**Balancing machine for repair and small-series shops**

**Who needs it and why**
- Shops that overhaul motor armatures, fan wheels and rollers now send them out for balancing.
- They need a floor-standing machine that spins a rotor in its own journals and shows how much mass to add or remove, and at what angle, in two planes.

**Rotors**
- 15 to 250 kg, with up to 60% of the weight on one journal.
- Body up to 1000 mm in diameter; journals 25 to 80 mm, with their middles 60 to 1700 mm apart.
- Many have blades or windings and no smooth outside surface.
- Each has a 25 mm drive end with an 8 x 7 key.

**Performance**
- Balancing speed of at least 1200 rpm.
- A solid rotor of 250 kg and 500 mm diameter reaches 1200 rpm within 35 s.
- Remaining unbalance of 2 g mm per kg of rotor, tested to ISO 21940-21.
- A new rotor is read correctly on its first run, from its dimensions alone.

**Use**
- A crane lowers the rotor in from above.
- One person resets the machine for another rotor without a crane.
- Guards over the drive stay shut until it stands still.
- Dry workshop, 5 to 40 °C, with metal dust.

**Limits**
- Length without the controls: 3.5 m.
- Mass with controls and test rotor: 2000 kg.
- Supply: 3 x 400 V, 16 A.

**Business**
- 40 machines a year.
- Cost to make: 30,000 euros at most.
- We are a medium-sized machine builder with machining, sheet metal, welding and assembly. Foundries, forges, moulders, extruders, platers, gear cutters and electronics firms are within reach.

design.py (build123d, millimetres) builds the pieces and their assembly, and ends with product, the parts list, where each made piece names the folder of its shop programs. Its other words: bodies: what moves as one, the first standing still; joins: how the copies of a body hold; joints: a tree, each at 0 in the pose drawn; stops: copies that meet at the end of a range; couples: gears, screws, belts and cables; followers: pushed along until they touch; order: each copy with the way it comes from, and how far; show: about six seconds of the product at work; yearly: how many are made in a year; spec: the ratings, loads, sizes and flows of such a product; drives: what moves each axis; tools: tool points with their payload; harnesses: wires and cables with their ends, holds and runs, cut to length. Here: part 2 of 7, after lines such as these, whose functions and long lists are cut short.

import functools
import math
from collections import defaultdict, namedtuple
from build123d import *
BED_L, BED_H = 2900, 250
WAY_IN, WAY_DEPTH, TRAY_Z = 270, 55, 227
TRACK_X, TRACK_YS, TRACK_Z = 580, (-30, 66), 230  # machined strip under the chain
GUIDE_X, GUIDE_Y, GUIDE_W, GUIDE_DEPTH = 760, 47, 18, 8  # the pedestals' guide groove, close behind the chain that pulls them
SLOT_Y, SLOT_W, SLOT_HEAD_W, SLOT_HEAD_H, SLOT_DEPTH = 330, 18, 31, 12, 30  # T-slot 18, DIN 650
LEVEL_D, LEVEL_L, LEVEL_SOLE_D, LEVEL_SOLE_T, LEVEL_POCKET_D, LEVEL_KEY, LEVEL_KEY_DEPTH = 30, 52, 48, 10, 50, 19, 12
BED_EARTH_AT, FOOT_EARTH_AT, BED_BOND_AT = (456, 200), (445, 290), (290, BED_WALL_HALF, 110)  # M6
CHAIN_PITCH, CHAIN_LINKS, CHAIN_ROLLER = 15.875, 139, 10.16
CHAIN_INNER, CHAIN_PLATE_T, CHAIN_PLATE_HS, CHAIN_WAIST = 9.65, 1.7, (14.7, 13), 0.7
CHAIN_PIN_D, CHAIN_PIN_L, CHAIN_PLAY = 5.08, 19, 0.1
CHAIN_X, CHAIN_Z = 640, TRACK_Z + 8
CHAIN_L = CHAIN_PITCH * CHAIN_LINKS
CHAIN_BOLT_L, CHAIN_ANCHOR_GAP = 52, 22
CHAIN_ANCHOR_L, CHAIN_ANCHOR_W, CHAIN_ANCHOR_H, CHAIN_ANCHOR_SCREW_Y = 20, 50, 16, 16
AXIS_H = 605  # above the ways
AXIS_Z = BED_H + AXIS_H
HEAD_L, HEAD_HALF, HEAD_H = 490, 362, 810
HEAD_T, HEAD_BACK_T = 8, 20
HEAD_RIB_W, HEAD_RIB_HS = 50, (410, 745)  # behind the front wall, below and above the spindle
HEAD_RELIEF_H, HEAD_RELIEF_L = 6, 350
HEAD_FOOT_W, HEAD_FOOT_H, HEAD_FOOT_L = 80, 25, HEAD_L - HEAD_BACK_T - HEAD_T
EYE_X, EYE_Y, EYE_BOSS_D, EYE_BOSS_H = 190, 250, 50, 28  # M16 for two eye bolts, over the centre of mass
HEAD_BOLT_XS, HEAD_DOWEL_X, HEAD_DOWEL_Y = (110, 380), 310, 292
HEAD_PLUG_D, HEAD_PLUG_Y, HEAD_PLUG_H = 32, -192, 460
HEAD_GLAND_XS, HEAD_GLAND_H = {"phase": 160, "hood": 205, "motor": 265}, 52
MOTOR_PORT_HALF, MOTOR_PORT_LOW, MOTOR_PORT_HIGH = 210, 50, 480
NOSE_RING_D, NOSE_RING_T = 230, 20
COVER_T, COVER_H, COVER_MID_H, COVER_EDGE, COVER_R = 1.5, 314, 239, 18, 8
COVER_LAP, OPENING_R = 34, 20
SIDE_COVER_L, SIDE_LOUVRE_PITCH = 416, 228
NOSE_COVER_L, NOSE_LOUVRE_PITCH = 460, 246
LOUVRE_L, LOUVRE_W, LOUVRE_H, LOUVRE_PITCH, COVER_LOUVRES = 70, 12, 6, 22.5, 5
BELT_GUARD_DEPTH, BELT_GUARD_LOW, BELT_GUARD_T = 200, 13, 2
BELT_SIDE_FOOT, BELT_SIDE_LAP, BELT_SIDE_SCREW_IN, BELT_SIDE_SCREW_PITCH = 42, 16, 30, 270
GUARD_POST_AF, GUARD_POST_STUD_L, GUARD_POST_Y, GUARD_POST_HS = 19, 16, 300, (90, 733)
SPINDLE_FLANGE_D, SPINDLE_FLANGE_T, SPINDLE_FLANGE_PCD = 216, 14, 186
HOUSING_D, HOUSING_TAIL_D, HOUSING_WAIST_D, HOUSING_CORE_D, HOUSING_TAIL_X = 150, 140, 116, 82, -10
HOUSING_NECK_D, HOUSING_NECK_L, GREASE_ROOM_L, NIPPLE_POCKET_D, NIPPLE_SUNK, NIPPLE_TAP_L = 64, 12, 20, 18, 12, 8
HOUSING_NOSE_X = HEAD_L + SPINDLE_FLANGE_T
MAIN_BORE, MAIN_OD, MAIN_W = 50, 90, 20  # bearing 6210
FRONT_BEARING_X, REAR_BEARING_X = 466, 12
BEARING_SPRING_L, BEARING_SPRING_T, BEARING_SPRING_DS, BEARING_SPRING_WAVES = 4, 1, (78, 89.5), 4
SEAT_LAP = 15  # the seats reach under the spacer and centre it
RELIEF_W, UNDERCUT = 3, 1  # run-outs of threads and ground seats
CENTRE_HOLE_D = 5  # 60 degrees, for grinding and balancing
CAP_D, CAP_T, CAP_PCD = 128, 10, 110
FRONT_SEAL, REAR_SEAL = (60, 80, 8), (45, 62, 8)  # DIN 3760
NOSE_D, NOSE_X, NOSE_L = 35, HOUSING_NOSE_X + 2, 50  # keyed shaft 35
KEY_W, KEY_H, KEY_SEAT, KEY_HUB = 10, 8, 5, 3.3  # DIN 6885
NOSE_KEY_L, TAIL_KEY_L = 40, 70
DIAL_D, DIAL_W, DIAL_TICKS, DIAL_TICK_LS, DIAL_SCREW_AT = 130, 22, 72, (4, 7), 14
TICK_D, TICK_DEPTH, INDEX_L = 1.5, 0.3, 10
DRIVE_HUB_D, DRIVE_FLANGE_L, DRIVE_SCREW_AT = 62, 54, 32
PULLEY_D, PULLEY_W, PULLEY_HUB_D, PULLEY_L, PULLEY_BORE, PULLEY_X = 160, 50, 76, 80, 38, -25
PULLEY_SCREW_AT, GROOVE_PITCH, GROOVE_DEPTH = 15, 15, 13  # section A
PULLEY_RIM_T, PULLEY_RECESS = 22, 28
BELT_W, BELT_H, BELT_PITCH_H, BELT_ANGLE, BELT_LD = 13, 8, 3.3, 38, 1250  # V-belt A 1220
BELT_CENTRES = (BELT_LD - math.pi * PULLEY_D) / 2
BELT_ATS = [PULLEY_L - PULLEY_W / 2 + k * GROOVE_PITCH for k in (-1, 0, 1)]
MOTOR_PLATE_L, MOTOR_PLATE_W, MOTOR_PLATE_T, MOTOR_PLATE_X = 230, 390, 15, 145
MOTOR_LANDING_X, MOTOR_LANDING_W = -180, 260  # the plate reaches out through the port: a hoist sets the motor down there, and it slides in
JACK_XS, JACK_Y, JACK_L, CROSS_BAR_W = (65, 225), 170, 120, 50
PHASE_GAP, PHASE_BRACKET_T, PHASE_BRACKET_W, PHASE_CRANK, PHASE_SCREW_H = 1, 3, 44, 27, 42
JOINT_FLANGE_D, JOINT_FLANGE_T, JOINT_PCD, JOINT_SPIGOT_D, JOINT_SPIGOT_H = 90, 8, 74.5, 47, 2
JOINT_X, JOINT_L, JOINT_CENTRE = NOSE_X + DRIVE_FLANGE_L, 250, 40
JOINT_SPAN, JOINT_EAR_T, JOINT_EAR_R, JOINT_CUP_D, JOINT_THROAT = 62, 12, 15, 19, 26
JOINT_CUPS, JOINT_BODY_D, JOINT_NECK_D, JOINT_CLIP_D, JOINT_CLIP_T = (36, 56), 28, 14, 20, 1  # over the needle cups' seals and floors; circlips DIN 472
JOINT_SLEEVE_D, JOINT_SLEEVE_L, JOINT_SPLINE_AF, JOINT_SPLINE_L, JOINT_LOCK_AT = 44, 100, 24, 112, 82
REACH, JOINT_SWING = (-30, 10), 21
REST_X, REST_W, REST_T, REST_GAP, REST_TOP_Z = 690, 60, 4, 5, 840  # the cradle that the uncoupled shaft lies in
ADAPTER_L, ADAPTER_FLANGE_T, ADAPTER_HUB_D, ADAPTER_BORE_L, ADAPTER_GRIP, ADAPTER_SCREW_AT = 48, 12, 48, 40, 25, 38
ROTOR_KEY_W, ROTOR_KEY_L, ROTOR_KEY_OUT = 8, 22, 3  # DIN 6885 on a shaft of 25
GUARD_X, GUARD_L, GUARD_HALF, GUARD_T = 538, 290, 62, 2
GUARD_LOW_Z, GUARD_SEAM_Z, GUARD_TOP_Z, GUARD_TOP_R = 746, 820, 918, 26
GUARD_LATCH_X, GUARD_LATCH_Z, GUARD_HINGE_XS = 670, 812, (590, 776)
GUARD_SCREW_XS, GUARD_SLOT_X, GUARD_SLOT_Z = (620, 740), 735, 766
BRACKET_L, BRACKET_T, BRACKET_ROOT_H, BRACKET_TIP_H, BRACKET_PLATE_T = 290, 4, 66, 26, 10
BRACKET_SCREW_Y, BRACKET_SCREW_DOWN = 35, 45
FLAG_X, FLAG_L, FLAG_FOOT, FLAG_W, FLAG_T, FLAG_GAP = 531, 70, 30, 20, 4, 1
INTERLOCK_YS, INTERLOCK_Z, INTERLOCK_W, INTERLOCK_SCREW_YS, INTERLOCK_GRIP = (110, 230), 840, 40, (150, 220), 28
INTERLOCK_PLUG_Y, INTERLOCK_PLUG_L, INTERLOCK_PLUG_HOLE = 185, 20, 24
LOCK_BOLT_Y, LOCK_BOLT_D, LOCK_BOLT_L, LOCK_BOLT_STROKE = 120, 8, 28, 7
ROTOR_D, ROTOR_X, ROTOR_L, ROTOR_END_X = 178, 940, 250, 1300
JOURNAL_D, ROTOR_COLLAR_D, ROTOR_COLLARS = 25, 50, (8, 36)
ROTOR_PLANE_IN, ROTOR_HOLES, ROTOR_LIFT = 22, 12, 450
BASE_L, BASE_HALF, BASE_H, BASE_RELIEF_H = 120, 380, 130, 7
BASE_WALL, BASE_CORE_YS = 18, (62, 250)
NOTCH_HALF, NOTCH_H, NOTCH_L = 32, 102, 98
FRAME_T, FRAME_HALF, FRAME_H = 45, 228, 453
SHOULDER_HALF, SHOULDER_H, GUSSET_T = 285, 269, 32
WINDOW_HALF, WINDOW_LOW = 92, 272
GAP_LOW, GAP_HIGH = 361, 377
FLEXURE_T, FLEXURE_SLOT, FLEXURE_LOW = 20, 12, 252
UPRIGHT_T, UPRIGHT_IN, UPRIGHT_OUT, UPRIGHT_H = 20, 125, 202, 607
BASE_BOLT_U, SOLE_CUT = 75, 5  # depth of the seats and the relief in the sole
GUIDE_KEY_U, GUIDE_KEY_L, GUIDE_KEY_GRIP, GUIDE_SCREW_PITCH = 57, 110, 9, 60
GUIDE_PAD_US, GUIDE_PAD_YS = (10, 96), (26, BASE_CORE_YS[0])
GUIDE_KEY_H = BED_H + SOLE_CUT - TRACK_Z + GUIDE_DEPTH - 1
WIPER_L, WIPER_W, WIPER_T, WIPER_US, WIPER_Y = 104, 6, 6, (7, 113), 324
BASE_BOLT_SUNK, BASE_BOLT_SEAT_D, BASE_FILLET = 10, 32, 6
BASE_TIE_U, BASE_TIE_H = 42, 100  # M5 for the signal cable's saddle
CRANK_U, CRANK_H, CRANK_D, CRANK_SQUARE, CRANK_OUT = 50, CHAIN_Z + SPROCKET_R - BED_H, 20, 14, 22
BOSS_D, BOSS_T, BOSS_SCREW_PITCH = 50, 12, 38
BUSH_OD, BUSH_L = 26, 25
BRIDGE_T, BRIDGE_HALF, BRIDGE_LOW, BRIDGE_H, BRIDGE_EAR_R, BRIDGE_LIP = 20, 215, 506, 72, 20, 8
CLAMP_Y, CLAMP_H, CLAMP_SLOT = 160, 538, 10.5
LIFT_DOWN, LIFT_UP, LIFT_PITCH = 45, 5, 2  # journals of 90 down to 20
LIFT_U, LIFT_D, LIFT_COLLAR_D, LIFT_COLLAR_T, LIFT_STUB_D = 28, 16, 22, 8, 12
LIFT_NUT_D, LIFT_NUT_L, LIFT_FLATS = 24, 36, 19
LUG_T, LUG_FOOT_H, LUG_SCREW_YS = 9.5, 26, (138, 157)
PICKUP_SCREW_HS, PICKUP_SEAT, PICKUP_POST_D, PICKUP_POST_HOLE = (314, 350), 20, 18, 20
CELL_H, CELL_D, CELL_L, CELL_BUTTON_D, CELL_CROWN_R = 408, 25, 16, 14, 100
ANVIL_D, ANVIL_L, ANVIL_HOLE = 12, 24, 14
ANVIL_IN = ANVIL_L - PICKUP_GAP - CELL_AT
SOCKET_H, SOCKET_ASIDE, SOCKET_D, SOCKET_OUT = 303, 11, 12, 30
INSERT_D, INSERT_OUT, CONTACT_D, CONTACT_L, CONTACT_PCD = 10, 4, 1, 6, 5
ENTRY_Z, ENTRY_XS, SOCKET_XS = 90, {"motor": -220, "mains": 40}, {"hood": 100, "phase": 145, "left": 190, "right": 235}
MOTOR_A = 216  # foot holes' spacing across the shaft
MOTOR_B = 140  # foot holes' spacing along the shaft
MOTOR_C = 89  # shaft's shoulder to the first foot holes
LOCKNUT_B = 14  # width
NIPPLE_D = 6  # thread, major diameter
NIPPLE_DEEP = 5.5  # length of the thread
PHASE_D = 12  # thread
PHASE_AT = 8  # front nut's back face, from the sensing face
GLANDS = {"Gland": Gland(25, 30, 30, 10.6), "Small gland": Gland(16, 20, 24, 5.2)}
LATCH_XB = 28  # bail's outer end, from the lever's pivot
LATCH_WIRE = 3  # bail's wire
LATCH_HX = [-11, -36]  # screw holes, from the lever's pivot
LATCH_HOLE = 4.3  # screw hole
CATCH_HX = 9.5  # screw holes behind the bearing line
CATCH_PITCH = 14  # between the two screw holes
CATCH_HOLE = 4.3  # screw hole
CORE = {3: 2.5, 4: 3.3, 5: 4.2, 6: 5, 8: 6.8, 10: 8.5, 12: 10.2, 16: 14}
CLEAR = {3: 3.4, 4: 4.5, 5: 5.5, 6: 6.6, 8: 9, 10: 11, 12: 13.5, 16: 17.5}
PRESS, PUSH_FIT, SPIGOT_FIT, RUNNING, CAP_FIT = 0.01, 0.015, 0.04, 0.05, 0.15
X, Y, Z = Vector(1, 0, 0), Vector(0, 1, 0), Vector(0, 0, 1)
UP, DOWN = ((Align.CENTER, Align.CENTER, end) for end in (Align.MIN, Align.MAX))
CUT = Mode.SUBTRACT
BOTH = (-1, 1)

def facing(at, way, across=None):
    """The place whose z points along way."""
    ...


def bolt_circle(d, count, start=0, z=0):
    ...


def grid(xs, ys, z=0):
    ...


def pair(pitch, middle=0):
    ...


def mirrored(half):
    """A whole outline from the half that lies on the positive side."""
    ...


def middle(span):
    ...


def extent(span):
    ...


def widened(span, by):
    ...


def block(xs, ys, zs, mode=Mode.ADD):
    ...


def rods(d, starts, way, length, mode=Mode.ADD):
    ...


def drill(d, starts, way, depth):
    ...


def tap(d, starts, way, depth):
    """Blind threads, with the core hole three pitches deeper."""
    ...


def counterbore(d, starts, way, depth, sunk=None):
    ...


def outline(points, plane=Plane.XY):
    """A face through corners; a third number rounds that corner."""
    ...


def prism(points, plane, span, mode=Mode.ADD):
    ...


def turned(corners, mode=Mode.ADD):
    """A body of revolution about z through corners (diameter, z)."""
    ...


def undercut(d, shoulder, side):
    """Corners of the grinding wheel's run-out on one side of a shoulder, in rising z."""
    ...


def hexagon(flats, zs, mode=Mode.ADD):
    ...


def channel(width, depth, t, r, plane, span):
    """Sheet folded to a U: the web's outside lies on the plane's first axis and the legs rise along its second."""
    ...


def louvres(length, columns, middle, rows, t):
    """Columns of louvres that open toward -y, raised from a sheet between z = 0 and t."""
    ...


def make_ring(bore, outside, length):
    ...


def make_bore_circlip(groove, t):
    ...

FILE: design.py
def make_levelling_foot():
    """A jack screw that is turned from above by a hexagon key"""
    t, neck, pilot, floor = LEVEL_SOLE_T, LEVEL_D - 2.3, LEVEL_KEY + 0.2, LEVEL_L - LEVEL_KEY_DEPTH
    with BuildPart() as foot:
        turned([(0, 0), (LEVEL_SOLE_D, 0), (LEVEL_SOLE_D, t - 1), (LEVEL_SOLE_D - 2, t), (neck, t), (neck, t + RELIEF_W), (LEVEL_D, t + RELIEF_W), (LEVEL_D, LEVEL_L - 1), (LEVEL_D - 2, LEVEL_L),
                (pilot, LEVEL_L), (pilot, floor - 3), (0, floor - 6.5)])
        hexagon(LEVEL_KEY, (floor, LEVEL_L), CUT)
    return foot.part


def chain_link(high, inside, d, length):
    """Two waisted plates, with rollers between them or pins through them."""
    r, lean = high / 2, math.radians(30)
    a, b = CHAIN_PITCH / 2 - r * math.sin(lean), r * math.cos(lean)
    with BuildPart() as link:
        with BuildSketch(Plane.XZ.offset(inside / 2)):
            with BuildLine():
                for s in BOTH:
                    ThreePointArc((s * a, b), (s * (CHAIN_PITCH / 2 + r), 0), (s * a, -b))
                    ThreePointArc((-a, s * b), (0, s * CHAIN_WAIST * r), (a, s * b))
            make_face()
        extrude(amount=CHAIN_PLATE_T)
        mirror(about=Plane.XZ)
        rods(d, grid(pair(CHAIN_PITCH), [-length / 2]), Y, length)
    return link.part


def make_travel_chain():
    inner = chain_link(CHAIN_PLATE_HS[0], CHAIN_INNER, CHAIN_ROLLER, CHAIN_INNER)
    outer = chain_link(CHAIN_PLATE_HS[1], CHAIN_INNER + 2 * (CHAIN_PLATE_T + CHAIN_PLAY), CHAIN_PIN_D, CHAIN_PIN_L)
    with BuildPart() as chain:  # stretched taut, so its links are one piece
        rods(8, [(-CHAIN_BOLT_L, 0, 0), (CHAIN_L, 0, 0)], X, CHAIN_BOLT_L)  # tension bolts
        add([Pos((k + 0.5) * CHAIN_PITCH, 0) * (outer if k % 2 else inner) for k in range(CHAIN_LINKS)], clean=False)
    return chain.part


def make_chain_anchor():
    with BuildPart() as anchor:
        Box(CHAIN_ANCHOR_L, CHAIN_ANCHOR_W, CHAIN_ANCHOR_H, align=UP)
        drill(8.5, [(-CHAIN_ANCHOR_L / 2, 0, CHAIN_Z - TRACK_Z)], X, CHAIN_ANCHOR_L)
        counterbore(6, grid([0], pair(2 * CHAIN_ANCHOR_SCREW_Y), CHAIN_ANCHOR_H), -Z, CHAIN_ANCHOR_H)
    return anchor.part


# Headstock: a weldment whose origin lies on the ways at its left end, under the spindle's axis

BETWEEN_WALLS = pair(2 * (HEAD_HALF - HEAD_T))
HEAD_FOOT_Y = HEAD_HALF - HEAD_T - HEAD_FOOT_W / 2
PHASE_FACE_H = AXIS_H + PULLEY_HUB_D / 2 + 12 + PHASE_GAP  # over the head of the pulley's set screw
PHASE_SHELF_H = PHASE_FACE_H + PHASE_AT
PHASE_X = PULLEY_X - PULLEY_SCREW_AT
PHASE_SCREWS = [(0, y, PHASE_SHELF_H + PHASE_SCREW_H) for y in pair(PHASE_BRACKET_W / 2)]
GUARD_POSTS = [(0, y, h) for y in pair(2 * GUARD_POST_Y) for h in GUARD_POST_HS]
BELT_GUARD_MID = (BELT_GUARD_LOW + HEAD_H) / 2
BELT_SIDE_SCREWS = [(0, BELT_SIDE_SCREW_IN - HEAD_HALF, BELT_GUARD_MID + k * BELT_SIDE_SCREW_PITCH) for k in (-1, 0, 1)]
BRACKET_SCREWS = [(HEAD_L, y, GUARD_LOW_Z - BED_H - BRACKET_SCREW_DOWN) for y in pair(2 * BRACKET_SCREW_Y)]
SPINDLE_IN_HEAD = facing((0, 0, AXIS_H), X, Z)
COVER_PLACES = [(SIDE_COVER_L, facing((HEAD_L / 2, s * HEAD_HALF, COVER_MID_H), s * Y, -s * X)) for s in BOTH] + [(NOSE_COVER_L, facing((HEAD_L, 0, COVER_MID_H), X, Y))]


def points_on(place, points):
    return [(place * Pos(p)).position for p in points]


def cover_screws(length, z=0):
    return grid((*pair(length - 2 * COVER_EDGE), 0), pair(COVER_H - 2 * COVER_EDGE), z)


def gland_for(cable):
    return "Gland" if cable in ENTRY_XS else "Small gland"


def service_opening(length, place):
    """Under a louvred cover"""
    a, b, wall = length / 2 - COVER_LAP, COVER_H / 2 - COVER_LAP, Plane(place)
    prism(mirrored([(a, -b, OPENING_R), (a, b, OPENING_R)]), wall, (-HEAD_T, 0), CUT)
    drill(6, points_on(place, cover_screws(length)), -wall.z_dir, HEAD_T)


def make_headstock_front():
    with BuildPart() as front:
        block((HEAD_L - HEAD_T, HEAD_L), pair(2 * HEAD_HALF), (0, HEAD_H - HEAD_T))
        service_opening(*COVER_PLACES[-1])
        drill(HOUSING_D, [(HEAD_L, 0, AXIS_H)], -X, HEAD_T)
        drill(CLEAR[8], points_on(SPINDLE_IN_HEAD, bolt_circle(SPINDLE_FLANGE_PCD, 6, 30, HEAD_L)), -X, HEAD_T)
        drill(HEAD_PLUG_D, [(HEAD_L, HEAD_PLUG_Y, HEAD_PLUG_H)], -X, HEAD_T)
        drill(8, BRACKET_SCREWS, -X, HEAD_T)
        for d, ys in ((5, INTERLOCK_SCREW_YS), (INTERLOCK_PLUG_HOLE, [INTERLOCK_PLUG_Y])):
            drill(d, grid([HEAD_L], ys, INTERLOCK_Z - BED_H), -X, HEAD_T)
    return front.part


def headstock_side(side):
    ys = (side * (HEAD_HALF - HEAD_T), side * HEAD_HALF)
    block((0, HEAD_L - HEAD_T), ys, (0, HEAD_H - HEAD_T))
    block(pair(HEAD_RELIEF_L, HEAD_L / 2), ys, (0, HEAD_RELIEF_H), CUT)
    service_opening(*COVER_PLACES[side > 0])


def make_headstock_near_side():
    with BuildPart() as wall:
        headstock_side(-1)
    return wall.part


def make_headstock_far_side():
    with BuildPart() as wall:
        headstock_side(1)
        for cable, x in HEAD_GLAND_XS.items():
            drill(GLANDS[gland_for(cable)].d, [(x, HEAD_HALF, HEAD_GLAND_H)], -Y, HEAD_T)  # pitch 1.5
    return wall.part


def make_headstock_rib():
    with BuildPart() as rib:
        Box(HEAD_RIB_W, extent(BETWEEN_WALLS), HEAD_T)
    return rib.part


def make_headstock_back():
    with BuildPart() as back:
        block((0, HEAD_BACK_T), BETWEEN_WALLS, (0, HEAD_H - HEAD_T))
        prism([(*p, 25) for p in mirrored([(MOTOR_PORT_HALF, MOTOR_PORT_LOW), (MOTOR_PORT_HALF, MOTOR_PORT_HIGH)])], Plane.YZ, (0, HEAD_BACK_T), CUT)
        drill(HOUSING_TAIL_D, [(0, 0, AXIS_H)], X, HEAD_BACK_T)
        drill(10, GUARD_POSTS, X, HEAD_BACK_T)
        drill(6, PHASE_SCREWS + BELT_SIDE_SCREWS, X, HEAD_BACK_T)
    return back.part


def make_headstock_top():
    with BuildPart() as top:
        block((0, HEAD_L), pair(2 * HEAD_HALF), (0, HEAD_T))
        drill(CLEAR[16], grid([EYE_X], pair(2 * EYE_Y)), Z, HEAD_T)
    return top.part


def make_lifting_boss():
    return make_ring(16, EYE_BOSS_D, EYE_BOSS_H)


def make_headstock_foot():
    with BuildPart() as foot:
        block((HEAD_BACK_T, HEAD_BACK_T + HEAD_FOOT_L), pair(HEAD_FOOT_W), pair(HEAD_FOOT_H))
        with Locations(*grid(HEAD_BOLT_XS, [SLOT_Y - HEAD_FOOT_Y])):
            Hole(CLEAR[16] / 2)
        with Locations((HEAD_DOWEL_X, HEAD_DOWEL_Y - HEAD_FOOT_Y)):
            Hole(5)
        with Locations((FOOT_EARTH_AT[0], FOOT_EARTH_AT[1] - HEAD_FOOT_Y)):
            Hole(3)
    return foot.part


def make_cross_bar():
    with BuildPart() as bar:
        Box(CROSS_BAR_W, 2 * HEAD_FOOT_Y - HEAD_FOOT_W, HEAD_BACK_T, align=UP)
        with Locations(*grid([0], pair(2 * JACK_Y))):
            Hole(8)
    return bar.part


def make_nose_ring():
    with BuildPart() as ring:
        Cylinder(NOSE_RING_D / 2, NOSE_RING_T, align=UP)
        Hole(HOUSING_D / 2)
        drill(8, bolt_circle(SPINDLE_FLANGE_PCD, 6, 30), Z, NOSE_RING_T)
    return ring.part


def louvred_cover(length, pitch):
    with BuildPart() as cover:
        with BuildSketch():
            RectangleRounded(length, COVER_H, COVER_R)
        extrude(amount=COVER_T)
        drill(CLEAR[6], cover_screws(length), Z, COVER_T)
        louvres(LOUVRE_L, pair(pitch), 0, COVER_LOUVRES, COVER_T)
    return cover.part


def make_side_cover():
    return louvred_cover(SIDE_COVER_L, SIDE_LOUVRE_PITCH)


def make_nose_cover():
    return louvred_cover(NOSE_COVER_L, NOSE_LOUVRE_PITCH)


def make_blind_grommet():
    with BuildPart() as plug:
        turned([(0, 3), (HEAD_PLUG_D, 3), (HEAD_PLUG_D + 6, 1), (HEAD_PLUG_D + 6, 0), (HEAD_PLUG_D, 0), (HEAD_PLUG_D, -HEAD_T), (HEAD_PLUG_D + 1.4, -HEAD_T),
                (HEAD_PLUG_D - 2, -HEAD_T - 4), (HEAD_PLUG_D - 6, -HEAD_T - 4), (HEAD_PLUG_D - 6, 0), (0, 0)])
    return plug.part


GUARD_POST_L = BELT_GUARD_DEPTH - BELT_GUARD_T


def make_belt_guard():
    """Back and far side: with its ends, it slides off to the rear, away from the cabinet."""
    t, a, depth = BELT_GUARD_T, HEAD_HALF, BELT_GUARD_DEPTH - 1
    with BuildPart() as guard:
        prism([(2 * t - a, 0), (a, 0, 2 * t), (a, depth), (a - t, depth), (a - t, t, t), (2 * t - a, t)], Plane.XZ, pair(HEAD_H - BELT_GUARD_LOW - 2 * t))
        drill(CLEAR[8], [(y, h - BELT_GUARD_MID, 0) for _, y, h in GUARD_POSTS], Z, t)
    return guard.part


def make_belt_guard_side():
    """The near side, which stays on the headstock."""
    t, a = BELT_GUARD_T, GUARD_POST_L
    with BuildPart() as side:
        prism([(0, BELT_SIDE_FOOT), (0, 0, 2 * t), (a, 0, 2 * t), (a, BELT_SIDE_LAP), (a - t, BELT_SIDE_LAP), (a - t, t, t), (t, t, t), (t, BELT_SIDE_FOOT)], Plane.XZ, pair(HEAD_H - BELT_GUARD_LOW - 3 * t))
        drill(CLEAR[6], [(0, h - BELT_GUARD_MID, BELT_SIDE_SCREW_IN) for *_, h in BELT_SIDE_SCREWS], X, t)
    return side.part


def make_belt_guard_end():
    with BuildPart() as end:
        prism(mirrored([(HEAD_HALF, 1), (HEAD_HALF, BELT_GUARD_DEPTH, 2 * BELT_GUARD_T)]), Plane.XY, (0, BELT_GUARD_T))
    return end.part


def make_guard_post():
    with BuildPart() as post:
        hexagon(GUARD_POST_AF, (0, GUARD_POST_L))
        turned([(0, -GUARD_POST_STUD_L), (8, -GUARD_POST_STUD_L), (10, 1 - GUARD_POST_STUD_L), (10, -RELIEF_W), (7.7, -RELIEF_W), (7.7, 0), (0, 0)])
        tap(8, [(0, 0, GUARD_POST_L)], -Z, 18)
    return post.part


def make_motor_plate():
    back, front = pair(MOTOR_PLATE_L)
    half = [(MOTOR_LANDING_W / 2, MOTOR_LANDING_X - MOTOR_PLATE_X), (MOTOR_LANDING_W / 2, back), (MOTOR_PLATE_W / 2, back), (MOTOR_PLATE_W / 2, front)]
    with BuildPart() as plate:
        prism([(x, y, 15) for y, x in mirrored(half)], Plane.XY, (0, MOTOR_PLATE_T))
        drill(CLEAR[16], grid([x - MOTOR_PLATE_X for x in JACK_XS], pair(2 * JACK_Y)), Z, MOTOR_PLATE_T)
        drill(10, grid(pair(MOTOR_B, PULLEY_X + MOTOR_C + MOTOR_B / 2 - MOTOR_PLATE_X), pair(MOTOR_A)), Z, MOTOR_PLATE_T)  # IEC 132S base, M10
    return plate.part


def make_phase_bracket():
    t, reach, high, crank = PHASE_BRACKET_T, PHASE_X - 12, PHASE_SCREW_H + 12, PHASE_CRANK
    inner = crank + t * math.tan(math.pi / 8)
    with BuildPart() as bracket:
        prism([(reach, 0), (-crank, 0, 2 * t), (0, crank, 2 * t), (0, high), (-t, high), (-t, inner, t), (-inner, t, t), (reach, t)], Plane.XZ, pair(PHASE_BRACKET_W))
        drill(PHASE_D + 0.5, [(PHASE_X, 0, 0)], Z, t)  # sensor bracket M12
        drill(CLEAR[6], [(0, y, PHASE_SCREW_H) for _, y, _ in PHASE_SCREWS], -X, t)
    return bracket.part


# Spindle unit: z is the spindle's axis


def keyway(d, span, width=KEY_W):
    block((0, d / 2 + KEY_HUB), pair(width), span, CUT)


REAR_SEAT_X = REAR_BEARING_X + MAIN_W + BEARING_SPRING_L
NECK_XS = (REAR_SEAT_X + GREASE_ROOM_L, FRONT_BEARING_X - GREASE_ROOM_L)
HOUSING_CONE_XS = widened(NECK_XS, -6)
HOUSING_WAIST = [(HOUSING_WAIST_D, x, 30) for x in widened(HOUSING_CONE_XS, -50)]
HOUSING_CHAMBER_XS = widened(NECK_XS, -HOUSING_NECK_L)
HOUSING_CHAMBER = [(HOUSING_NECK_D, HOUSING_CHAMBER_XS[0]), *((HOUSING_CORE_D, x, 20) for x in widened(HOUSING_CHAMBER_XS, -20)), (HOUSING_NECK_D, HOUSING_CHAMBER_XS[1])]
NIPPLE_SEATS = [(NIPPLE_SUNK - d / 2, 0, x) for d, x in zip((HOUSING_TAIL_D, HOUSING_D), widened(NECK_XS, 5))]
INDEX_R = CAP_D / 2 + 2
HOUSING_OUTSIDES = (
    [(HOUSING_TAIL_D - 4, HOUSING_TAIL_X), (HOUSING_TAIL_D - SPIGOT_FIT, HOUSING_TAIL_X + 4), (HOUSING_TAIL_D - SPIGOT_FIT, HOUSING_CONE_XS[0])],
    [(HOUSING_D - SPIGOT_FIT, HOUSING_CONE_XS[1]), (HOUSING_D - SPIGOT_FIT, HEAD_L), (SPINDLE_FLANGE_D, HEAD_L), (SPINDLE_FLANGE_D, HOUSING_NOSE_X - 2), (SPINDLE_FLANGE_D - 4, HOUSING_NOSE_X)])
HOUSING_INSIDES = (  # housing seats 6210, the rear one free and the front one fixed
    [(MAIN_OD + 2, HOUSING_TAIL_X), (MAIN_OD, HOUSING_TAIL_X + 2), (MAIN_OD, REAR_SEAT_X), (HOUSING_CORE_D, REAR_SEAT_X), (HOUSING_CORE_D, NECK_XS[0]), (HOUSING_NECK_D, NECK_XS[0]), HOUSING_CHAMBER[0]],
    [HOUSING_CHAMBER[-1], (HOUSING_NECK_D, NECK_XS[1]), (HOUSING_CORE_D, NECK_XS[1]), (HOUSING_CORE_D, FRONT_BEARING_X), (MAIN_OD, FRONT_BEARING_X), (MAIN_OD, HOUSING_NOSE_X - CAP_T - 2),
     (MAIN_OD + 2, HOUSING_NOSE_X - CAP_T), (CAP_D + 1, HOUSING_NOSE_X - CAP_T), (CAP_D + 1, HOUSING_NOSE_X)])


def make_spindle_housing():
    """The necks keep the grease at the bearings; waist and chamber stay as cast."""
    nose, tail = HOUSING_NOSE_X, HOUSING_TAIL_X
    with BuildPart() as housing:
        turned([*HOUSING_OUTSIDES[0], *HOUSING_WAIST, *HOUSING_OUTSIDES[1], *reversed([*HOUSING_INSIDES[0], *HOUSING_CHAMBER[1:-1], *HOUSING_INSIDES[1]])])
        counterbore(8, bolt_circle(SPINDLE_FLANGE_PCD, 6, 30, nose), -Z, SPINDLE_FLANGE_T)
        tap(6, bolt_circle(CAP_PCD, 4, 45, nose - CAP_T), -Z, 15)
        tap(6, bolt_circle(CAP_PCD, 4, 45, tail), Z, 15)
        drill(NIPPLE_POCKET_D, NIPPLE_SEATS, -X, NIPPLE_SUNK)
        drill(NIPPLE_D, NIPPLE_SEATS, X, NIPPLE_TAP_L)
        drill(CORE[NIPPLE_D], NIPPLE_SEATS, X, HOUSING_CORE_D / 2)
        with BuildSketch(Plane.XY.offset(nose)):  # the index that the dial is read by
            with Locations((INDEX_R + INDEX_L / 2, 0)):
                SlotOverall(INDEX_L, TICK_D)
        extrude(amount=-TICK_DEPTH, mode=CUT)
    return housing.part


def bearing_cap(seal, spigot):
    bore, outside, width = seal
    with BuildPart() as cap:
        turned([(bore + 3, CAP_T), (CAP_D - 2, CAP_T), (CAP_D, CAP_T - 1), (CAP_D, 1), (CAP_D - 2, 0), (MAIN_OD - CAP_FIT, 0), (MAIN_OD - CAP_FIT, 1 - spigot), (MAIN_OD - 1, -spigot),
                (HOUSING_CORE_D, -spigot), (HOUSING_CORE_D, -2.5), (outside + 1, -2), (outside, -1), (outside, width - 1), (bore + 2, width - 1), (bore + 2, CAP_T - 0.5)])
        counterbore(6, bolt_circle(CAP_PCD, 4, 45, CAP_T), -Z, CAP_T)
    return cap.part


def make_front_cap():
    return bearing_cap(FRONT_SEAL, HOUSING_NOSE_X - CAP_T - FRONT_BEARING_X - MAIN_W)


def make_rear_cap():
    return bearing_cap(REAR_SEAL, 4)


KEY_PLACES = [facing((d / 2 - KEY_SEAT, 0, z), X, Z) for d, z in ((NOSE_D, NOSE_X + NOSE_L / 2), (PULLEY_BORE, PULLEY_X - PULLEY_L / 2))]


SPINDLE_XS = (PULLEY_X - PULLEY_L, NOSE_X + NOSE_L)
SPINDLE_THREAD_XS = (REAR_BEARING_X - LOCKNUT_B - 2, REAR_BEARING_X - 2)
SPINDLE_SEAT_XS = [(SPINDLE_THREAD_XS[1] + RELIEF_W, REAR_BEARING_X + MAIN_W + SEAT_LAP), (FRONT_BEARING_X - SEAT_LAP, FRONT_BEARING_X + MAIN_W - RELIEF_W)]


def make_spindle():
    (tail, tip), (thread, relief), (rear, front), collar = SPINDLE_XS, SPINDLE_THREAD_XS, SPINDLE_SEAT_XS, FRONT_BEARING_X + MAIN_W
    seat, pulley, nose, centre = MAIN_BORE + PRESS, PULLEY_BORE - PUSH_FIT, NOSE_D - PUSH_FIT, CENTRE_HOLE_D * math.cos(math.pi / 6)
    with BuildPart() as spindle:
        turned([(0, tail + centre), (CENTRE_HOLE_D, tail), (pulley - 3, tail), (pulley, tail + 1.5), *undercut(pulley, PULLEY_X, -1),
                (REAR_SEAL[0] - 2, PULLEY_X), (REAR_SEAL[0], PULLEY_X + 3), *undercut(REAR_SEAL[0], thread, -1),
                (MAIN_BORE - 2, thread), (MAIN_BORE, thread + 1), (MAIN_BORE, relief), (MAIN_BORE - 2.3, relief), (MAIN_BORE - 2.3, rear[0]),  # thread M50 x 1.5
                (seat, rear[0]), (seat, rear[1]), (MAIN_BORE - 1, rear[1] + 3), (MAIN_BORE - 1, front[0] - 3), (seat, front[0]), (seat, front[1]),  # shaft seats 6210, k5
                (MAIN_BORE - 1, front[1]), (MAIN_BORE - 1, collar), (FRONT_SEAL[0] - 1, collar), (FRONT_SEAL[0], collar + 0.5), (FRONT_SEAL[0], NOSE_X - 3),
                (FRONT_SEAL[0] - 2, NOSE_X), *undercut(nose, NOSE_X, 1), (nose, tip - 1.5), (nose - 3, tip), (CENTRE_HOLE_D, tip), (0, tip - centre)])
        for place, length in zip(KEY_PLACES, (NOSE_KEY_L, TAIL_KEY_L)):
            with BuildSketch(Plane(place)):
                SlotOverall(length, KEY_W)
            extrude(amount=KEY_H, mode=CUT)
    return spindle.part


def make_bearing_spacer():
    return make_ring(MAIN_BORE + 0.1, FRONT_SEAL[0], FRONT_BEARING_X - REAR_BEARING_X - MAIN_W)


def belt_width(below_top):
    return BELT_W - 2 * below_top * math.tan(math.radians(BELT_ANGLE / 2))


PULLEY_RIM_D, PULLEY_HUB_L = PULLEY_D + 2 * BELT_PITCH_H, PULLEY_L - PULLEY_W
PULLEY_HOLLOW = [(PULLEY_RIM_D - 2 * PULLEY_RIM_T, PULLEY_L), (PULLEY_RIM_D - 2 * PULLEY_RIM_T - 4, PULLEY_L - PULLEY_RECESS, 6), (PULLEY_HUB_D + 2, PULLEY_L - PULLEY_RECESS, 6), (PULLEY_HUB_D - 2, PULLEY_L)]


def make_pulley():
    rim, hub = PULLEY_RIM_D, PULLEY_HUB_L
    grooves = [(rim - 2 * deep, at + s * belt_width(deep) / 2) for at in BELT_ATS for s, deep in ((-1, 0), (-1, GROOVE_DEPTH), (1, GROOVE_DEPTH), (1, 0))]
    with BuildPart() as pulley:
        turned([(PULLEY_BORE, 1), (PULLEY_BORE + 2, 0), (PULLEY_HUB_D - 2, 0), (PULLEY_HUB_D, 1), (PULLEY_HUB_D, hub, 4), (rim - 2, hub), (rim, hub + 1), *grooves, (rim, PULLEY_L - 1), (rim - 2, PULLEY_L),
                *PULLEY_HOLLOW, (PULLEY_BORE + 2, PULLEY_L), (PULLEY_BORE, PULLEY_L - 1)])
        keyway(PULLEY_BORE, (0, PULLEY_L))  # keyed hub 38
        drill(8, [(-PULLEY_HUB_D / 2, 0, PULLEY_SCREW_AT)], X, PULLEY_HUB_D)  # one screw on the key, and one opposite that balances it
    return pulley.part


def make_v_belt():
    r, top, low = PULLEY_D / 2, BELT_PITCH_H, BELT_PITCH_H - BELT_H
    section = outline([(r + top, -BELT_W / 2), (r + top, BELT_W / 2), (r + low, belt_width(BELT_H) / 2), (r + low, -belt_width(BELT_H) / 2)], Plane.YZ)
    with BuildPart() as belt:
        revolve(section, Axis.Z, 180)
        extrude(section, amount=BELT_CENTRES / 2, dir=X)
        mirror(about=Plane.XZ)
        mirror(about=Plane.YZ.offset(BELT_CENTRES / 2))
    return belt.part


def make_drive_flange():
    face, back, tip = DRIVE_FLANGE_L, DRIVE_FLANGE_L - ADAPTER_FLANGE_T, DRIVE_FLANGE_L + JOINT_SPIGOT_H
    seat, spigot = DRIVE_HUB_D - SPIGOT_FIT, JOINT_SPIGOT_D - PUSH_FIT
    with BuildPart() as flange:
        turned([(NOSE_D, 1), (NOSE_D + 2, 0), (seat - 2, 0), (seat, 1), *undercut(seat, DIAL_W, -1), (DRIVE_HUB_D + 3, DIAL_W), (DRIVE_HUB_D + 3, back), (JOINT_FLANGE_D - 1, back), (JOINT_FLANGE_D, back + 0.5),
                (JOINT_FLANGE_D, face - 0.5), (JOINT_FLANGE_D - 1, face), (spigot, face), (spigot, tip - 0.5), (spigot - 1, tip), (NOSE_D + 1, tip), (NOSE_D, tip - 0.5)])
        keyway(NOSE_D, (0, tip))  # keyed hub 35
        drill(8, bolt_circle(JOINT_PCD, 4, 45, back), Z, ADAPTER_FLANGE_T)
        drill(8, [(0, 0, DRIVE_SCREW_AT)], X, DRIVE_HUB_D)
    return flange.part


TICK_R = (DIAL_D + TICK_D) / 2 - TICK_DEPTH


def make_angle_dial():
    with BuildPart() as dial:
        turned([(DRIVE_HUB_D, 0.5), (DRIVE_HUB_D + 1, 0), (DIAL_D, 0), (DIAL_D, DIAL_W - 1.5), (DIAL_D - 3, DIAL_W), (DRIVE_HUB_D + 1, DIAL_W), (DRIVE_HUB_D, DIAL_W - 0.5)])
        for s in BOTH:  # two set screws, opposite each other so that it runs in balance
            drill(8, [(0, 0, DIAL_SCREW_AT)], s * X, DIAL_D)
            drill(CLEAR[8], [(s * (DRIVE_HUB_D / 2 + 16), 0, DIAL_SCREW_AT)], s * X, DIAL_D)
        for count, length in zip((DIAL_TICKS, DIAL_TICKS // 6), DIAL_TICK_LS):  # every 5 and every 30 degrees
            drill(TICK_D, bolt_circle(2 * TICK_R, count), Z, length)
    return dial.part


JOINT_ARMS = (X, Y, -X, -Y)


def yoke_ears(plane, centre, root):
    for s in BOTH:
        with BuildSketch(plane.offset(s * JOINT_SPAN / 2)) as ear:
            with Locations((0, (centre + root) / 2)):
                Rectangle(2 * JOINT_EAR_R, abs(root - centre))
            with Locations((0, centre)):
                Circle(JOINT_EAR_R)
                Circle(JOINT_CUP_D / 2, mode=CUT)
        extrude(ear.sketch, amount=-s * JOINT_EAR_T)
        drill(JOINT_CLIP_D, [plane.from_local_coords((0, centre, s * JOINT_CUPS[1] / 2))], s * plane.z_dir, JOINT_CLIP_T + 0.1)


def make_flange_yoke():
    recess = JOINT_SPIGOT_H + 0.5
    with BuildPart() as yoke:
        turned([(0, recess), (JOINT_SPIGOT_D, recess), (JOINT_SPIGOT_D, 0.5), (JOINT_SPIGOT_D + 1, 0), (JOINT_FLANGE_D, 0), (JOINT_FLANGE_D, JOINT_FLANGE_T), (56, JOINT_FLANGE_T), (48, 15), (0, 15)])
        yoke_ears(Plane.YZ, JOINT_CENTRE, JOINT_FLANGE_T)
        drill(8.2, bolt_circle(JOINT_PCD, 4, 45), Z, JOINT_FLANGE_T)
    return yoke.part


def make_joint_cross():
    nipple = make_grease_nipple()
    with BuildPart() as cross:  # with its four needle cups and their grease nipple
        Cylinder(JOINT_BODY_D / 2, JOINT_CUP_D + 3)
        fillet(cross.edges().filter_by(GeomType.CIRCLE), 3)
        for way in JOINT_ARMS:
            rods(JOINT_NECK_D, [way * JOINT_CUP_D / 2], way, JOINT_CUPS[0] / 2)
            rods(JOINT_CUP_D, [way * JOINT_CUPS[0] / 2], way, extent(JOINT_CUPS) / 2)
        with Locations(facing((X + Y).normalized() * (JOINT_BODY_D / 2 - 1), X + Y, Z)):
            add(nipple)
            Cylinder(NIPPLE_D / 2 - 1, 2 * NIPPLE_DEEP)
    return cross.part

def make_joint_circlip():
    return make_bore_circlip(JOINT_CLIP_D, JOINT_CLIP_T)


def shaft_yoke():
    yoke_ears(Plane.XZ, 0, JOINT_THROAT)
    prism(mirrored([(JOINT_SPAN / 2, JOINT_THROAT - 4), (JOINT_SPAN / 2, JOINT_THROAT), (JOINT_SLEEVE_D / 2 - 4, JOINT_THROAT + 12)]), Plane.YZ, pair(2 * JOINT_EAR_R))


def make_sleeve_yoke():
    with BuildPart() as yoke:
        shaft_yoke()
        rods(JOINT_SLEEVE_D, [(0, 0, JOINT_THROAT)], Z, JOINT_SLEEVE_L - JOINT_THROAT)
        with BuildSketch(Plane.XY.offset(JOINT_SLEEVE_L)):
            RegularPolygon(JOINT_SPLINE_AF / 2 + 0.03, 6, major_radius=False, rotation=30)
        extrude(amount=JOINT_THROAT - JOINT_SLEEVE_L, mode=CUT)
        drill(8, [(0, 0, JOINT_LOCK_AT)], X, JOINT_SLEEVE_D)
    return yoke.part


def make_sliding_yoke():
    lock = JOINT_L - 2 * JOINT_CENTRE - JOINT_LOCK_AT
    with BuildPart() as yoke:
        shaft_yoke()
        with BuildSketch(Plane.XY.offset(JOINT_THROAT)):
            RegularPolygon(JOINT_SPLINE_AF / 2, 6, major_radius=False, rotation=30)
        extrude(amount=JOINT_SPLINE_L - JOINT_THROAT)
        block((JOINT_SPLINE_AF / 2 - 2.5, JOINT_SPLINE_AF), pair(8.4), (lock + REACH[0] - 4, lock + REACH[1] + 4), CUT)  # the lock screw's groove
    return yoke.part


def make_rotor_adapter():
    spigot = JOINT_SPIGOT_D - PUSH_FIT
    with BuildPart() as adapter:
        turned([(JOURNAL_D + 1, -JOINT_SPIGOT_H), (spigot - 1, -JOINT_SPIGOT_H), (spigot, 0.5 - JOINT_SPIGOT_H), (spigot, 0), (JOINT_FLANGE_D - 1, 0), (JOINT_FLANGE_D, 0.5),
                (JOINT_FLANGE_D, ADAPTER_FLANGE_T - 0.5), (JOINT_FLANGE_D - 1, ADAPTER_FLANGE_T), (ADAPTER_HUB_D, ADAPTER_FLANGE_T, 3), (ADAPTER_HUB_D, ADAPTER_L - 1), (ADAPTER_HUB_D - 2, ADAPTER_L),
                (JOURNAL_D + 2, ADAPTER_L), (JOURNAL_D, ADAPTER_L - 1), (JOURNAL_D, 0.5 - JOINT_SPIGOT_H)])
        drill(8, bolt_circle(JOINT_PCD, 4, 45), Z, ADAPTER_FLANGE_T)
        keyway(JOURNAL_D, (-JOINT_SPIGOT_H, ADAPTER_L), ROTOR_KEY_W)  # keyed hub 25
        drill(10, [(0, 0, ADAPTER_SCREW_AT)], -Y, ADAPTER_HUB_D)  # its screw holds the rotor endwise
    return adapter.part


def make_proving_rotor():
    tail, tip = JOINT_X + JOINT_L + ADAPTER_L - ADAPTER_GRIP - ROTOR_X, ROTOR_END_X - ROTOR_X
    left, right = -ROTOR_COLLARS[0], ROTOR_L + ROTOR_COLLARS[1]
    with BuildPart() as rotor:
        turned([(0, tail), (JOURNAL_D - 2, tail), (JOURNAL_D - 0.03, tail + 1), (JOURNAL_D - 0.03, tail + ADAPTER_BORE_L), (JOURNAL_D, tail + ADAPTER_BORE_L + 1),
                (JOURNAL_D, left), (ROTOR_COLLAR_D, left), (ROTOR_COLLAR_D, 0), (ROTOR_D - 6, 0), (ROTOR_D, 3),
                (ROTOR_D, ROTOR_L - 3), (ROTOR_D - 6, ROTOR_L), (ROTOR_COLLAR_D, ROTOR_L), (ROTOR_COLLAR_D, right), (JOURNAL_D, right), (JOURNAL_D, tip - 1), (JOURNAL_D - 2, tip), (0, tip)])
        with PolarLocations(ROTOR_D / 2, ROTOR_HOLES):  # M8 for test masses, in two planes
            with Locations(*[facing((0, 0, z), -X) for z in (ROTOR_PLANE_IN, ROTOR_L - ROTOR_PLANE_IN)]):
                Cylinder(4, 16, align=UP, mode=CUT)
        block((JOURNAL_D / 2 - 1.5, JOURNAL_D), pair(JOURNAL_D), pair(14, JOINT_X + JOINT_L + ADAPTER_SCREW_AT - ROTOR_X), CUT)  # the set screw's notch
        with BuildSketch(Plane(facing((0, 0, tail + ADAPTER_GRIP / 2), Y, Z))):  # it comes with its key
            SlotOverall(ROTOR_KEY_L, ROTOR_KEY_W - PUSH_FIT)
        extrude(amount=JOURNAL_D / 2 + ROTOR_KEY_OUT)
    return rotor.part


# Guard over the jointed shaft

LATCH_RIVETS = [(GUARD_LATCH_X, -GUARD_HALF, GUARD_LATCH_Z + up) for up in LATCH_HX]
CATCH_Z = GUARD_LATCH_Z + LATCH_XB - LATCH_WIRE
CATCH_RIVETS = [(x, -GUARD_HALF, CATCH_Z + CATCH_HX) for x in pair(CATCH_PITCH, GUARD_LATCH_X)]


def make_bracket_plate():
    with BuildPart() as plate:
        block((0, BRACKET_PLATE_T), pair(2 * GUARD_HALF + 12), (-BRACKET_ROOT_H, 0))
        drill(CLEAR[8], grid([0], pair(2 * BRACKET_SCREW_Y), -BRACKET_SCREW_DOWN), X, BRACKET_PLATE_T)
    return plate.part


def make_guard_bracket():
    with BuildPart() as bracket:
        channel(2 * GUARD_HALF + 4, BRACKET_ROOT_H, BRACKET_T, BRACKET_T, Plane((0, 0, 0), x_dir=-Y, z_dir=X), (0, BRACKET_L))
        prism([(0, -BRACKET_ROOT_H), (BRACKET_L, -BRACKET_TIP_H), (BRACKET_L, -BRACKET_ROOT_H)], Plane.XZ, pair(3 * GUARD_HALF), CUT)
        drill(CLEAR[8], grid([x - HEAD_L - BRACKET_PLATE_T for x in GUARD_SCREW_XS], [0]), -Z, BRACKET_T)
    return bracket.part


def make_guard_trough():
    origin = Vector(GUARD_X, 0, GUARD_LOW_Z)
    with BuildPart() as trough:
        channel(2 * GUARD_HALF, GUARD_SEAM_Z - GUARD_LOW_Z, GUARD_T, GUARD_T, Plane.YZ, (0, GUARD_L))
        drill(CLEAR[8], grid([x - GUARD_X for x in GUARD_SCREW_XS], [0]), Z, GUARD_T)
        drill(LATCH_HOLE, [Vector(p) - origin for p in LATCH_RIVETS], Y, GUARD_T)
        with BuildSketch(Plane.XZ.offset(GUARD_HALF)):
            with Locations((GUARD_SLOT_X - GUARD_X, GUARD_SLOT_Z - GUARD_LOW_Z)):
                SlotOverall(30, 8)
        extrude(amount=-GUARD_T, mode=CUT)
    return trough.part


def make_shaft_rest():
    with BuildPart() as rest:
        prism(mirrored([(REST_W / 2, 0), (REST_W / 2, REST_TOP_Z - GUARD_LOW_Z - GUARD_T, 4)]), Plane.YZ, (0, REST_T))
        drill(JOINT_SLEEVE_D + 2 * REST_GAP, [(0, 0, AXIS_Z - GUARD_LOW_Z - GUARD_T)], X, REST_T)
    return rest.part


def make_guard_hood():
    origin = Vector(GUARD_X, 0, GUARD_TOP_Z)
    with BuildPart() as hood:
        channel(2 * GUARD_HALF, GUARD_TOP_Z - GUARD_SEAM_Z, GUARD_T, GUARD_TOP_R, Plane((0, 0, 0), x_dir=-Y, z_dir=X), (0, GUARD_L))
        drill(CATCH_HOLE, [Vector(p) - origin for p in CATCH_RIVETS], Y, GUARD_T)
    return hood.part


def make_hood_flag():
    """The guard lock's bolt goes through it, and the lock's head senses its upper edge"""
    t = FLAG_T
    with BuildPart() as flag:
        prism([(FLAG_FOOT, 0), (0, 0, 2 * t), (0, FLAG_L), (t, FLAG_L), (t, t, t), (FLAG_FOOT, t)], Plane.XY, pair(FLAG_W))
        drill(LOCK_BOLT_D + 2 * FLAG_GAP, [(0, LOCK_BOLT_Y - GUARD_HALF, 0)], X, t)
    return flag.part


def make_interlock_switch():
    """A spring shoots its bolt and a solenoid draws it; its plug goes through the headstock's wall"""
    face, near, plug = FLAG_X - FLAG_GAP - HEAD_L, INTERLOCK_YS[0], facing((-INTERLOCK_PLUG_L, INTERLOCK_PLUG_Y, 0), X)
    with BuildPart() as switch:
        block((0, face), INTERLOCK_YS, pair(INTERLOCK_W))
        fillet(switch.edges().filter_by(Axis.X).group_by(Axis.Y)[-1], 4)
        block((face, face + FLAG_T + 2 * FLAG_GAP), (near, near + FLAG_W), (FLAG_W / 2 + FLAG_GAP, INTERLOCK_W / 2))  # sensing head
        drill(LOCK_BOLT_D + 0.1, [(face, LOCK_BOLT_Y, 0)], -X, LOCK_BOLT_L)
        counterbore(5, grid([face], INTERLOCK_SCREW_YS), -X, face, face - INTERLOCK_GRIP)
        rods(SOCKET_D, [plug.position], X, INTERLOCK_PLUG_L)  # plug M12, IEC 61076-2-101
        drill(INSERT_D, [plug.position], X, CONTACT_L + 1)
        rods(CONTACT_D, points_on(plug, socket_contacts(1)), X, CONTACT_L)
    return switch.part


# Pedestals


CORE_HALF = FRAME_HALF - FLEXURE_T - FLEXURE_SLOT
FLEXURE_R = FLEXURE_SLOT / 2 - 0.5
FLEXURE_CUT = mirrored([(CORE_HALF, GAP_LOW), (CORE_HALF, FLEXURE_LOW, FLEXURE_R), (CORE_HALF + FLEXURE_SLOT, FLEXURE_LOW, FLEXURE_R), (CORE_HALF + FLEXURE_SLOT, GAP_HIGH, FLEXURE_R)])
NOTCH = mirrored([(NOTCH_HALF, -NOTCH_HALF), (NOTCH_HALF, NOTCH_H, 10)])
CLAMP_SLOT_L = LIFT_UP + LIFT_DOWN + 10 + CLAMP_SLOT - math.sqrt(CLAMP_SLOT**2 - 10**2)  # its ends stop the bolts' square necks
CLAMP_SLOT_H, SCALE_INDEX_H = (h + (LIFT_UP - LIFT_DOWN) / 2 for h in (CLAMP_H, BRIDGE_LOW + BRIDGE_H / 2))


def pedestal_casting():
    """Base, gussets, frame and uprights in one piece; x is u."""
    with BuildPart() as room:  # cored from below
        Box(BASE_L - 2 * BASE_WALL, extent(BASE_CORE_YS), 2 * (BASE_H - BASE_WALL))
        fillet(room.edges(), 12)
    with BuildPart() as casting:
        block((0, BASE_L), pair(2 * BASE_HALF), (0, BASE_H))
        fillet(casting.edges().filter_by(Axis.Z), BASE_FILLET)
        prism(mirrored([(SHOULDER_HALF, BASE_H), (SHOULDER_HALF, SHOULDER_H), (FRAME_HALF, SHOULDER_H, BASE_FILLET), (FRAME_HALF, FRAME_H)]), Plane.YZ, (0, FRAME_T))
        for s in BOTH:
            prism([(FRAME_T, BASE_H), (BASE_L - 8, BASE_H), (FRAME_T + 8, SHOULDER_H), (FRAME_T, SHOULDER_H)], Plane.XZ, (s * SHOULDER_HALF, s * (SHOULDER_HALF - GUSSET_T)))
            block((0, UPRIGHT_T), (s * UPRIGHT_IN, s * UPRIGHT_OUT), (FRAME_H, UPRIGHT_H))
        inner = casting.edges().filter_by(lambda edge: 1 < edge.center().X < BASE_L - 1 and abs(edge.center().Y) < SHOULDER_HALF + 1)
        on_base = inner.filter_by_position(Axis.Z, BASE_H - 1, BASE_H + 1)
        beside_gussets = inner.filter_by(Axis.Z).filter_by_position(Axis.Z, BASE_H, SHOULDER_H)
        on_crossbar = inner.filter_by_position(Axis.Z, FRAME_H - 1, FRAME_H + 1).filter_by_position(Axis.X, 1, UPRIGHT_T + 1)
        fillet(on_base + beside_gussets + on_crossbar, BASE_FILLET)
        prism(mirrored([(WINDOW_HALF, WINDOW_LOW, 8), (WINDOW_HALF, GAP_HIGH - 5, 8)]), Plane.YZ, (0, FRAME_T), CUT)
        prism(mirrored([(WAY_IN, 0), (WAY_IN - BASE_RELIEF_H, BASE_RELIEF_H)]), Plane.YZ, (0, BASE_L), CUT)
        block(GUIDE_PAD_US, GUIDE_PAD_YS, (0, BASE_RELIEF_H))
        with Locations(*grid([BASE_L / 2], pair(2 * middle(BASE_CORE_YS)))):
            add(room.part, mode=CUT)
    return casting.part


@functools.cache
def make_right_pedestal():
    """A slot parts the crossbar and its two leaf flexures from the rigid core."""
    casting = pedestal_casting()
    with BuildPart() as pedestal:
        add(casting)
        prism(FLEXURE_CUT, Plane.YZ, (0, FRAME_T), CUT)
        prism(NOTCH, Plane.YZ, (0, NOTCH_L), CUT)  # the sprocket's room
        with BuildSketch(Plane.YZ):
            with Locations(*grid(pair(2 * CLAMP_Y), [CLAMP_SLOT_H])):
                SlotOverall(CLAMP_SLOT_L, CLAMP_SLOT, rotation=90)
        extrude(amount=UPRIGHT_T, mode=CUT)
        block((0, UPRIGHT_T), (-UPRIGHT_OUT, TICK_DEPTH - UPRIGHT_OUT), pair(1, SCALE_INDEX_H), CUT)  # the index that the height scale is read by
        block((0, BASE_L), pair(SLOT_W, -SLOT_Y), (0, SOLE_CUT), CUT)  # relief over the front slot
        block(GUIDE_PAD_US, pair(GUIDE_W, GUIDE_Y), (0, SOLE_CUT), CUT)
        with BuildSketch(), Locations(*grid(WIPER_US, pair(2 * WIPER_Y))):
            SlotOverall(WIPER_L, WIPER_W, rotation=90)
        extrude(amount=SOLE_CUT, mode=CUT)
        tap(6, grid(pair(GUIDE_SCREW_PITCH, GUIDE_KEY_U), [GUIDE_Y], SOLE_CUT), Z, 13)
        for d, depth in ((CLEAR[16], BASE_H), (BASE_BOLT_SEAT_D, BASE_BOLT_SUNK)):
            drill(d, grid([BASE_BOLT_U], pair(2 * SLOT_Y), BASE_H), -Z, depth)
        drill(BUSH_OD, [(CRANK_U, -BASE_HALF, CRANK_H)], Y, BASE_HALF + BASE_CORE_YS[0] + 1)
        tap(4, grid(pair(BOSS_SCREW_PITCH, CRANK_U), [-BASE_HALF], CRANK_H), Y, 10)
        tap(5, [(BASE_TIE_U, BASE_HALF, BASE_TIE_H)], -Y, 12)
        for d, depth in ((CLEAR[LIFT_D], FRAME_H - GAP_HIGH), (LIFT_NUT_D, LIFT_NUT_L)):
            drill(d, [(LIFT_U, 0, FRAME_H)], -Z, depth)
        tap(5, grid([UPRIGHT_T / 2], [s * y for s in BOTH for y in LUG_SCREW_YS], UPRIGHT_H), -Z, 12)
        drill(PICKUP_POST_HOLE, [(FRAME_T / 2, FRAME_HALF, h) for h in PICKUP_SCREW_HS], -Y, FLEXURE_T)  # the pickup's posts pass the flexure without touching it
        tap(8, [(FRAME_T / 2, CORE_HALF, h) for h in PICKUP_SCREW_HS], -Y, 18)
        drill(ANVIL_D, [(FRAME_T / 2, FRAME_HALF, CELL_H)], -Y, ANVIL_IN)
    return pedestal.part


def make_left_pedestal():
    right = make_right_pedestal()
    with BuildPart() as pedestal:
        mirror(right, about=Plane.YZ)
    return pedestal.part


def make_way_wiper():
    """Oiled felt in the sole, which wipes and oils the way"""
    with BuildPart() as felt:
        with BuildSketch():
            SlotOverall(WIPER_L, WIPER_W, rotation=90)
        extrude(amount=WIPER_T)
    return felt.part


def make_guide_key():
    with BuildPart() as key:
        Box(GUIDE_KEY_L, GUIDE_W - RUNNING, GUIDE_KEY_H, align=UP)
        chamfer(key.edges().filter_by(Axis.Z), 1.5)
        counterbore(6, grid(pair(GUIDE_SCREW_PITCH), [0]), Z, GUIDE_KEY_H, GUIDE_KEY_H - GUIDE_KEY_GRIP)
    return key.part


CRANK_SQUARE_YS = (-BASE_HALF - BOSS_T - CRANK_OUT, -BASE_HALF - BOSS_T - 2)
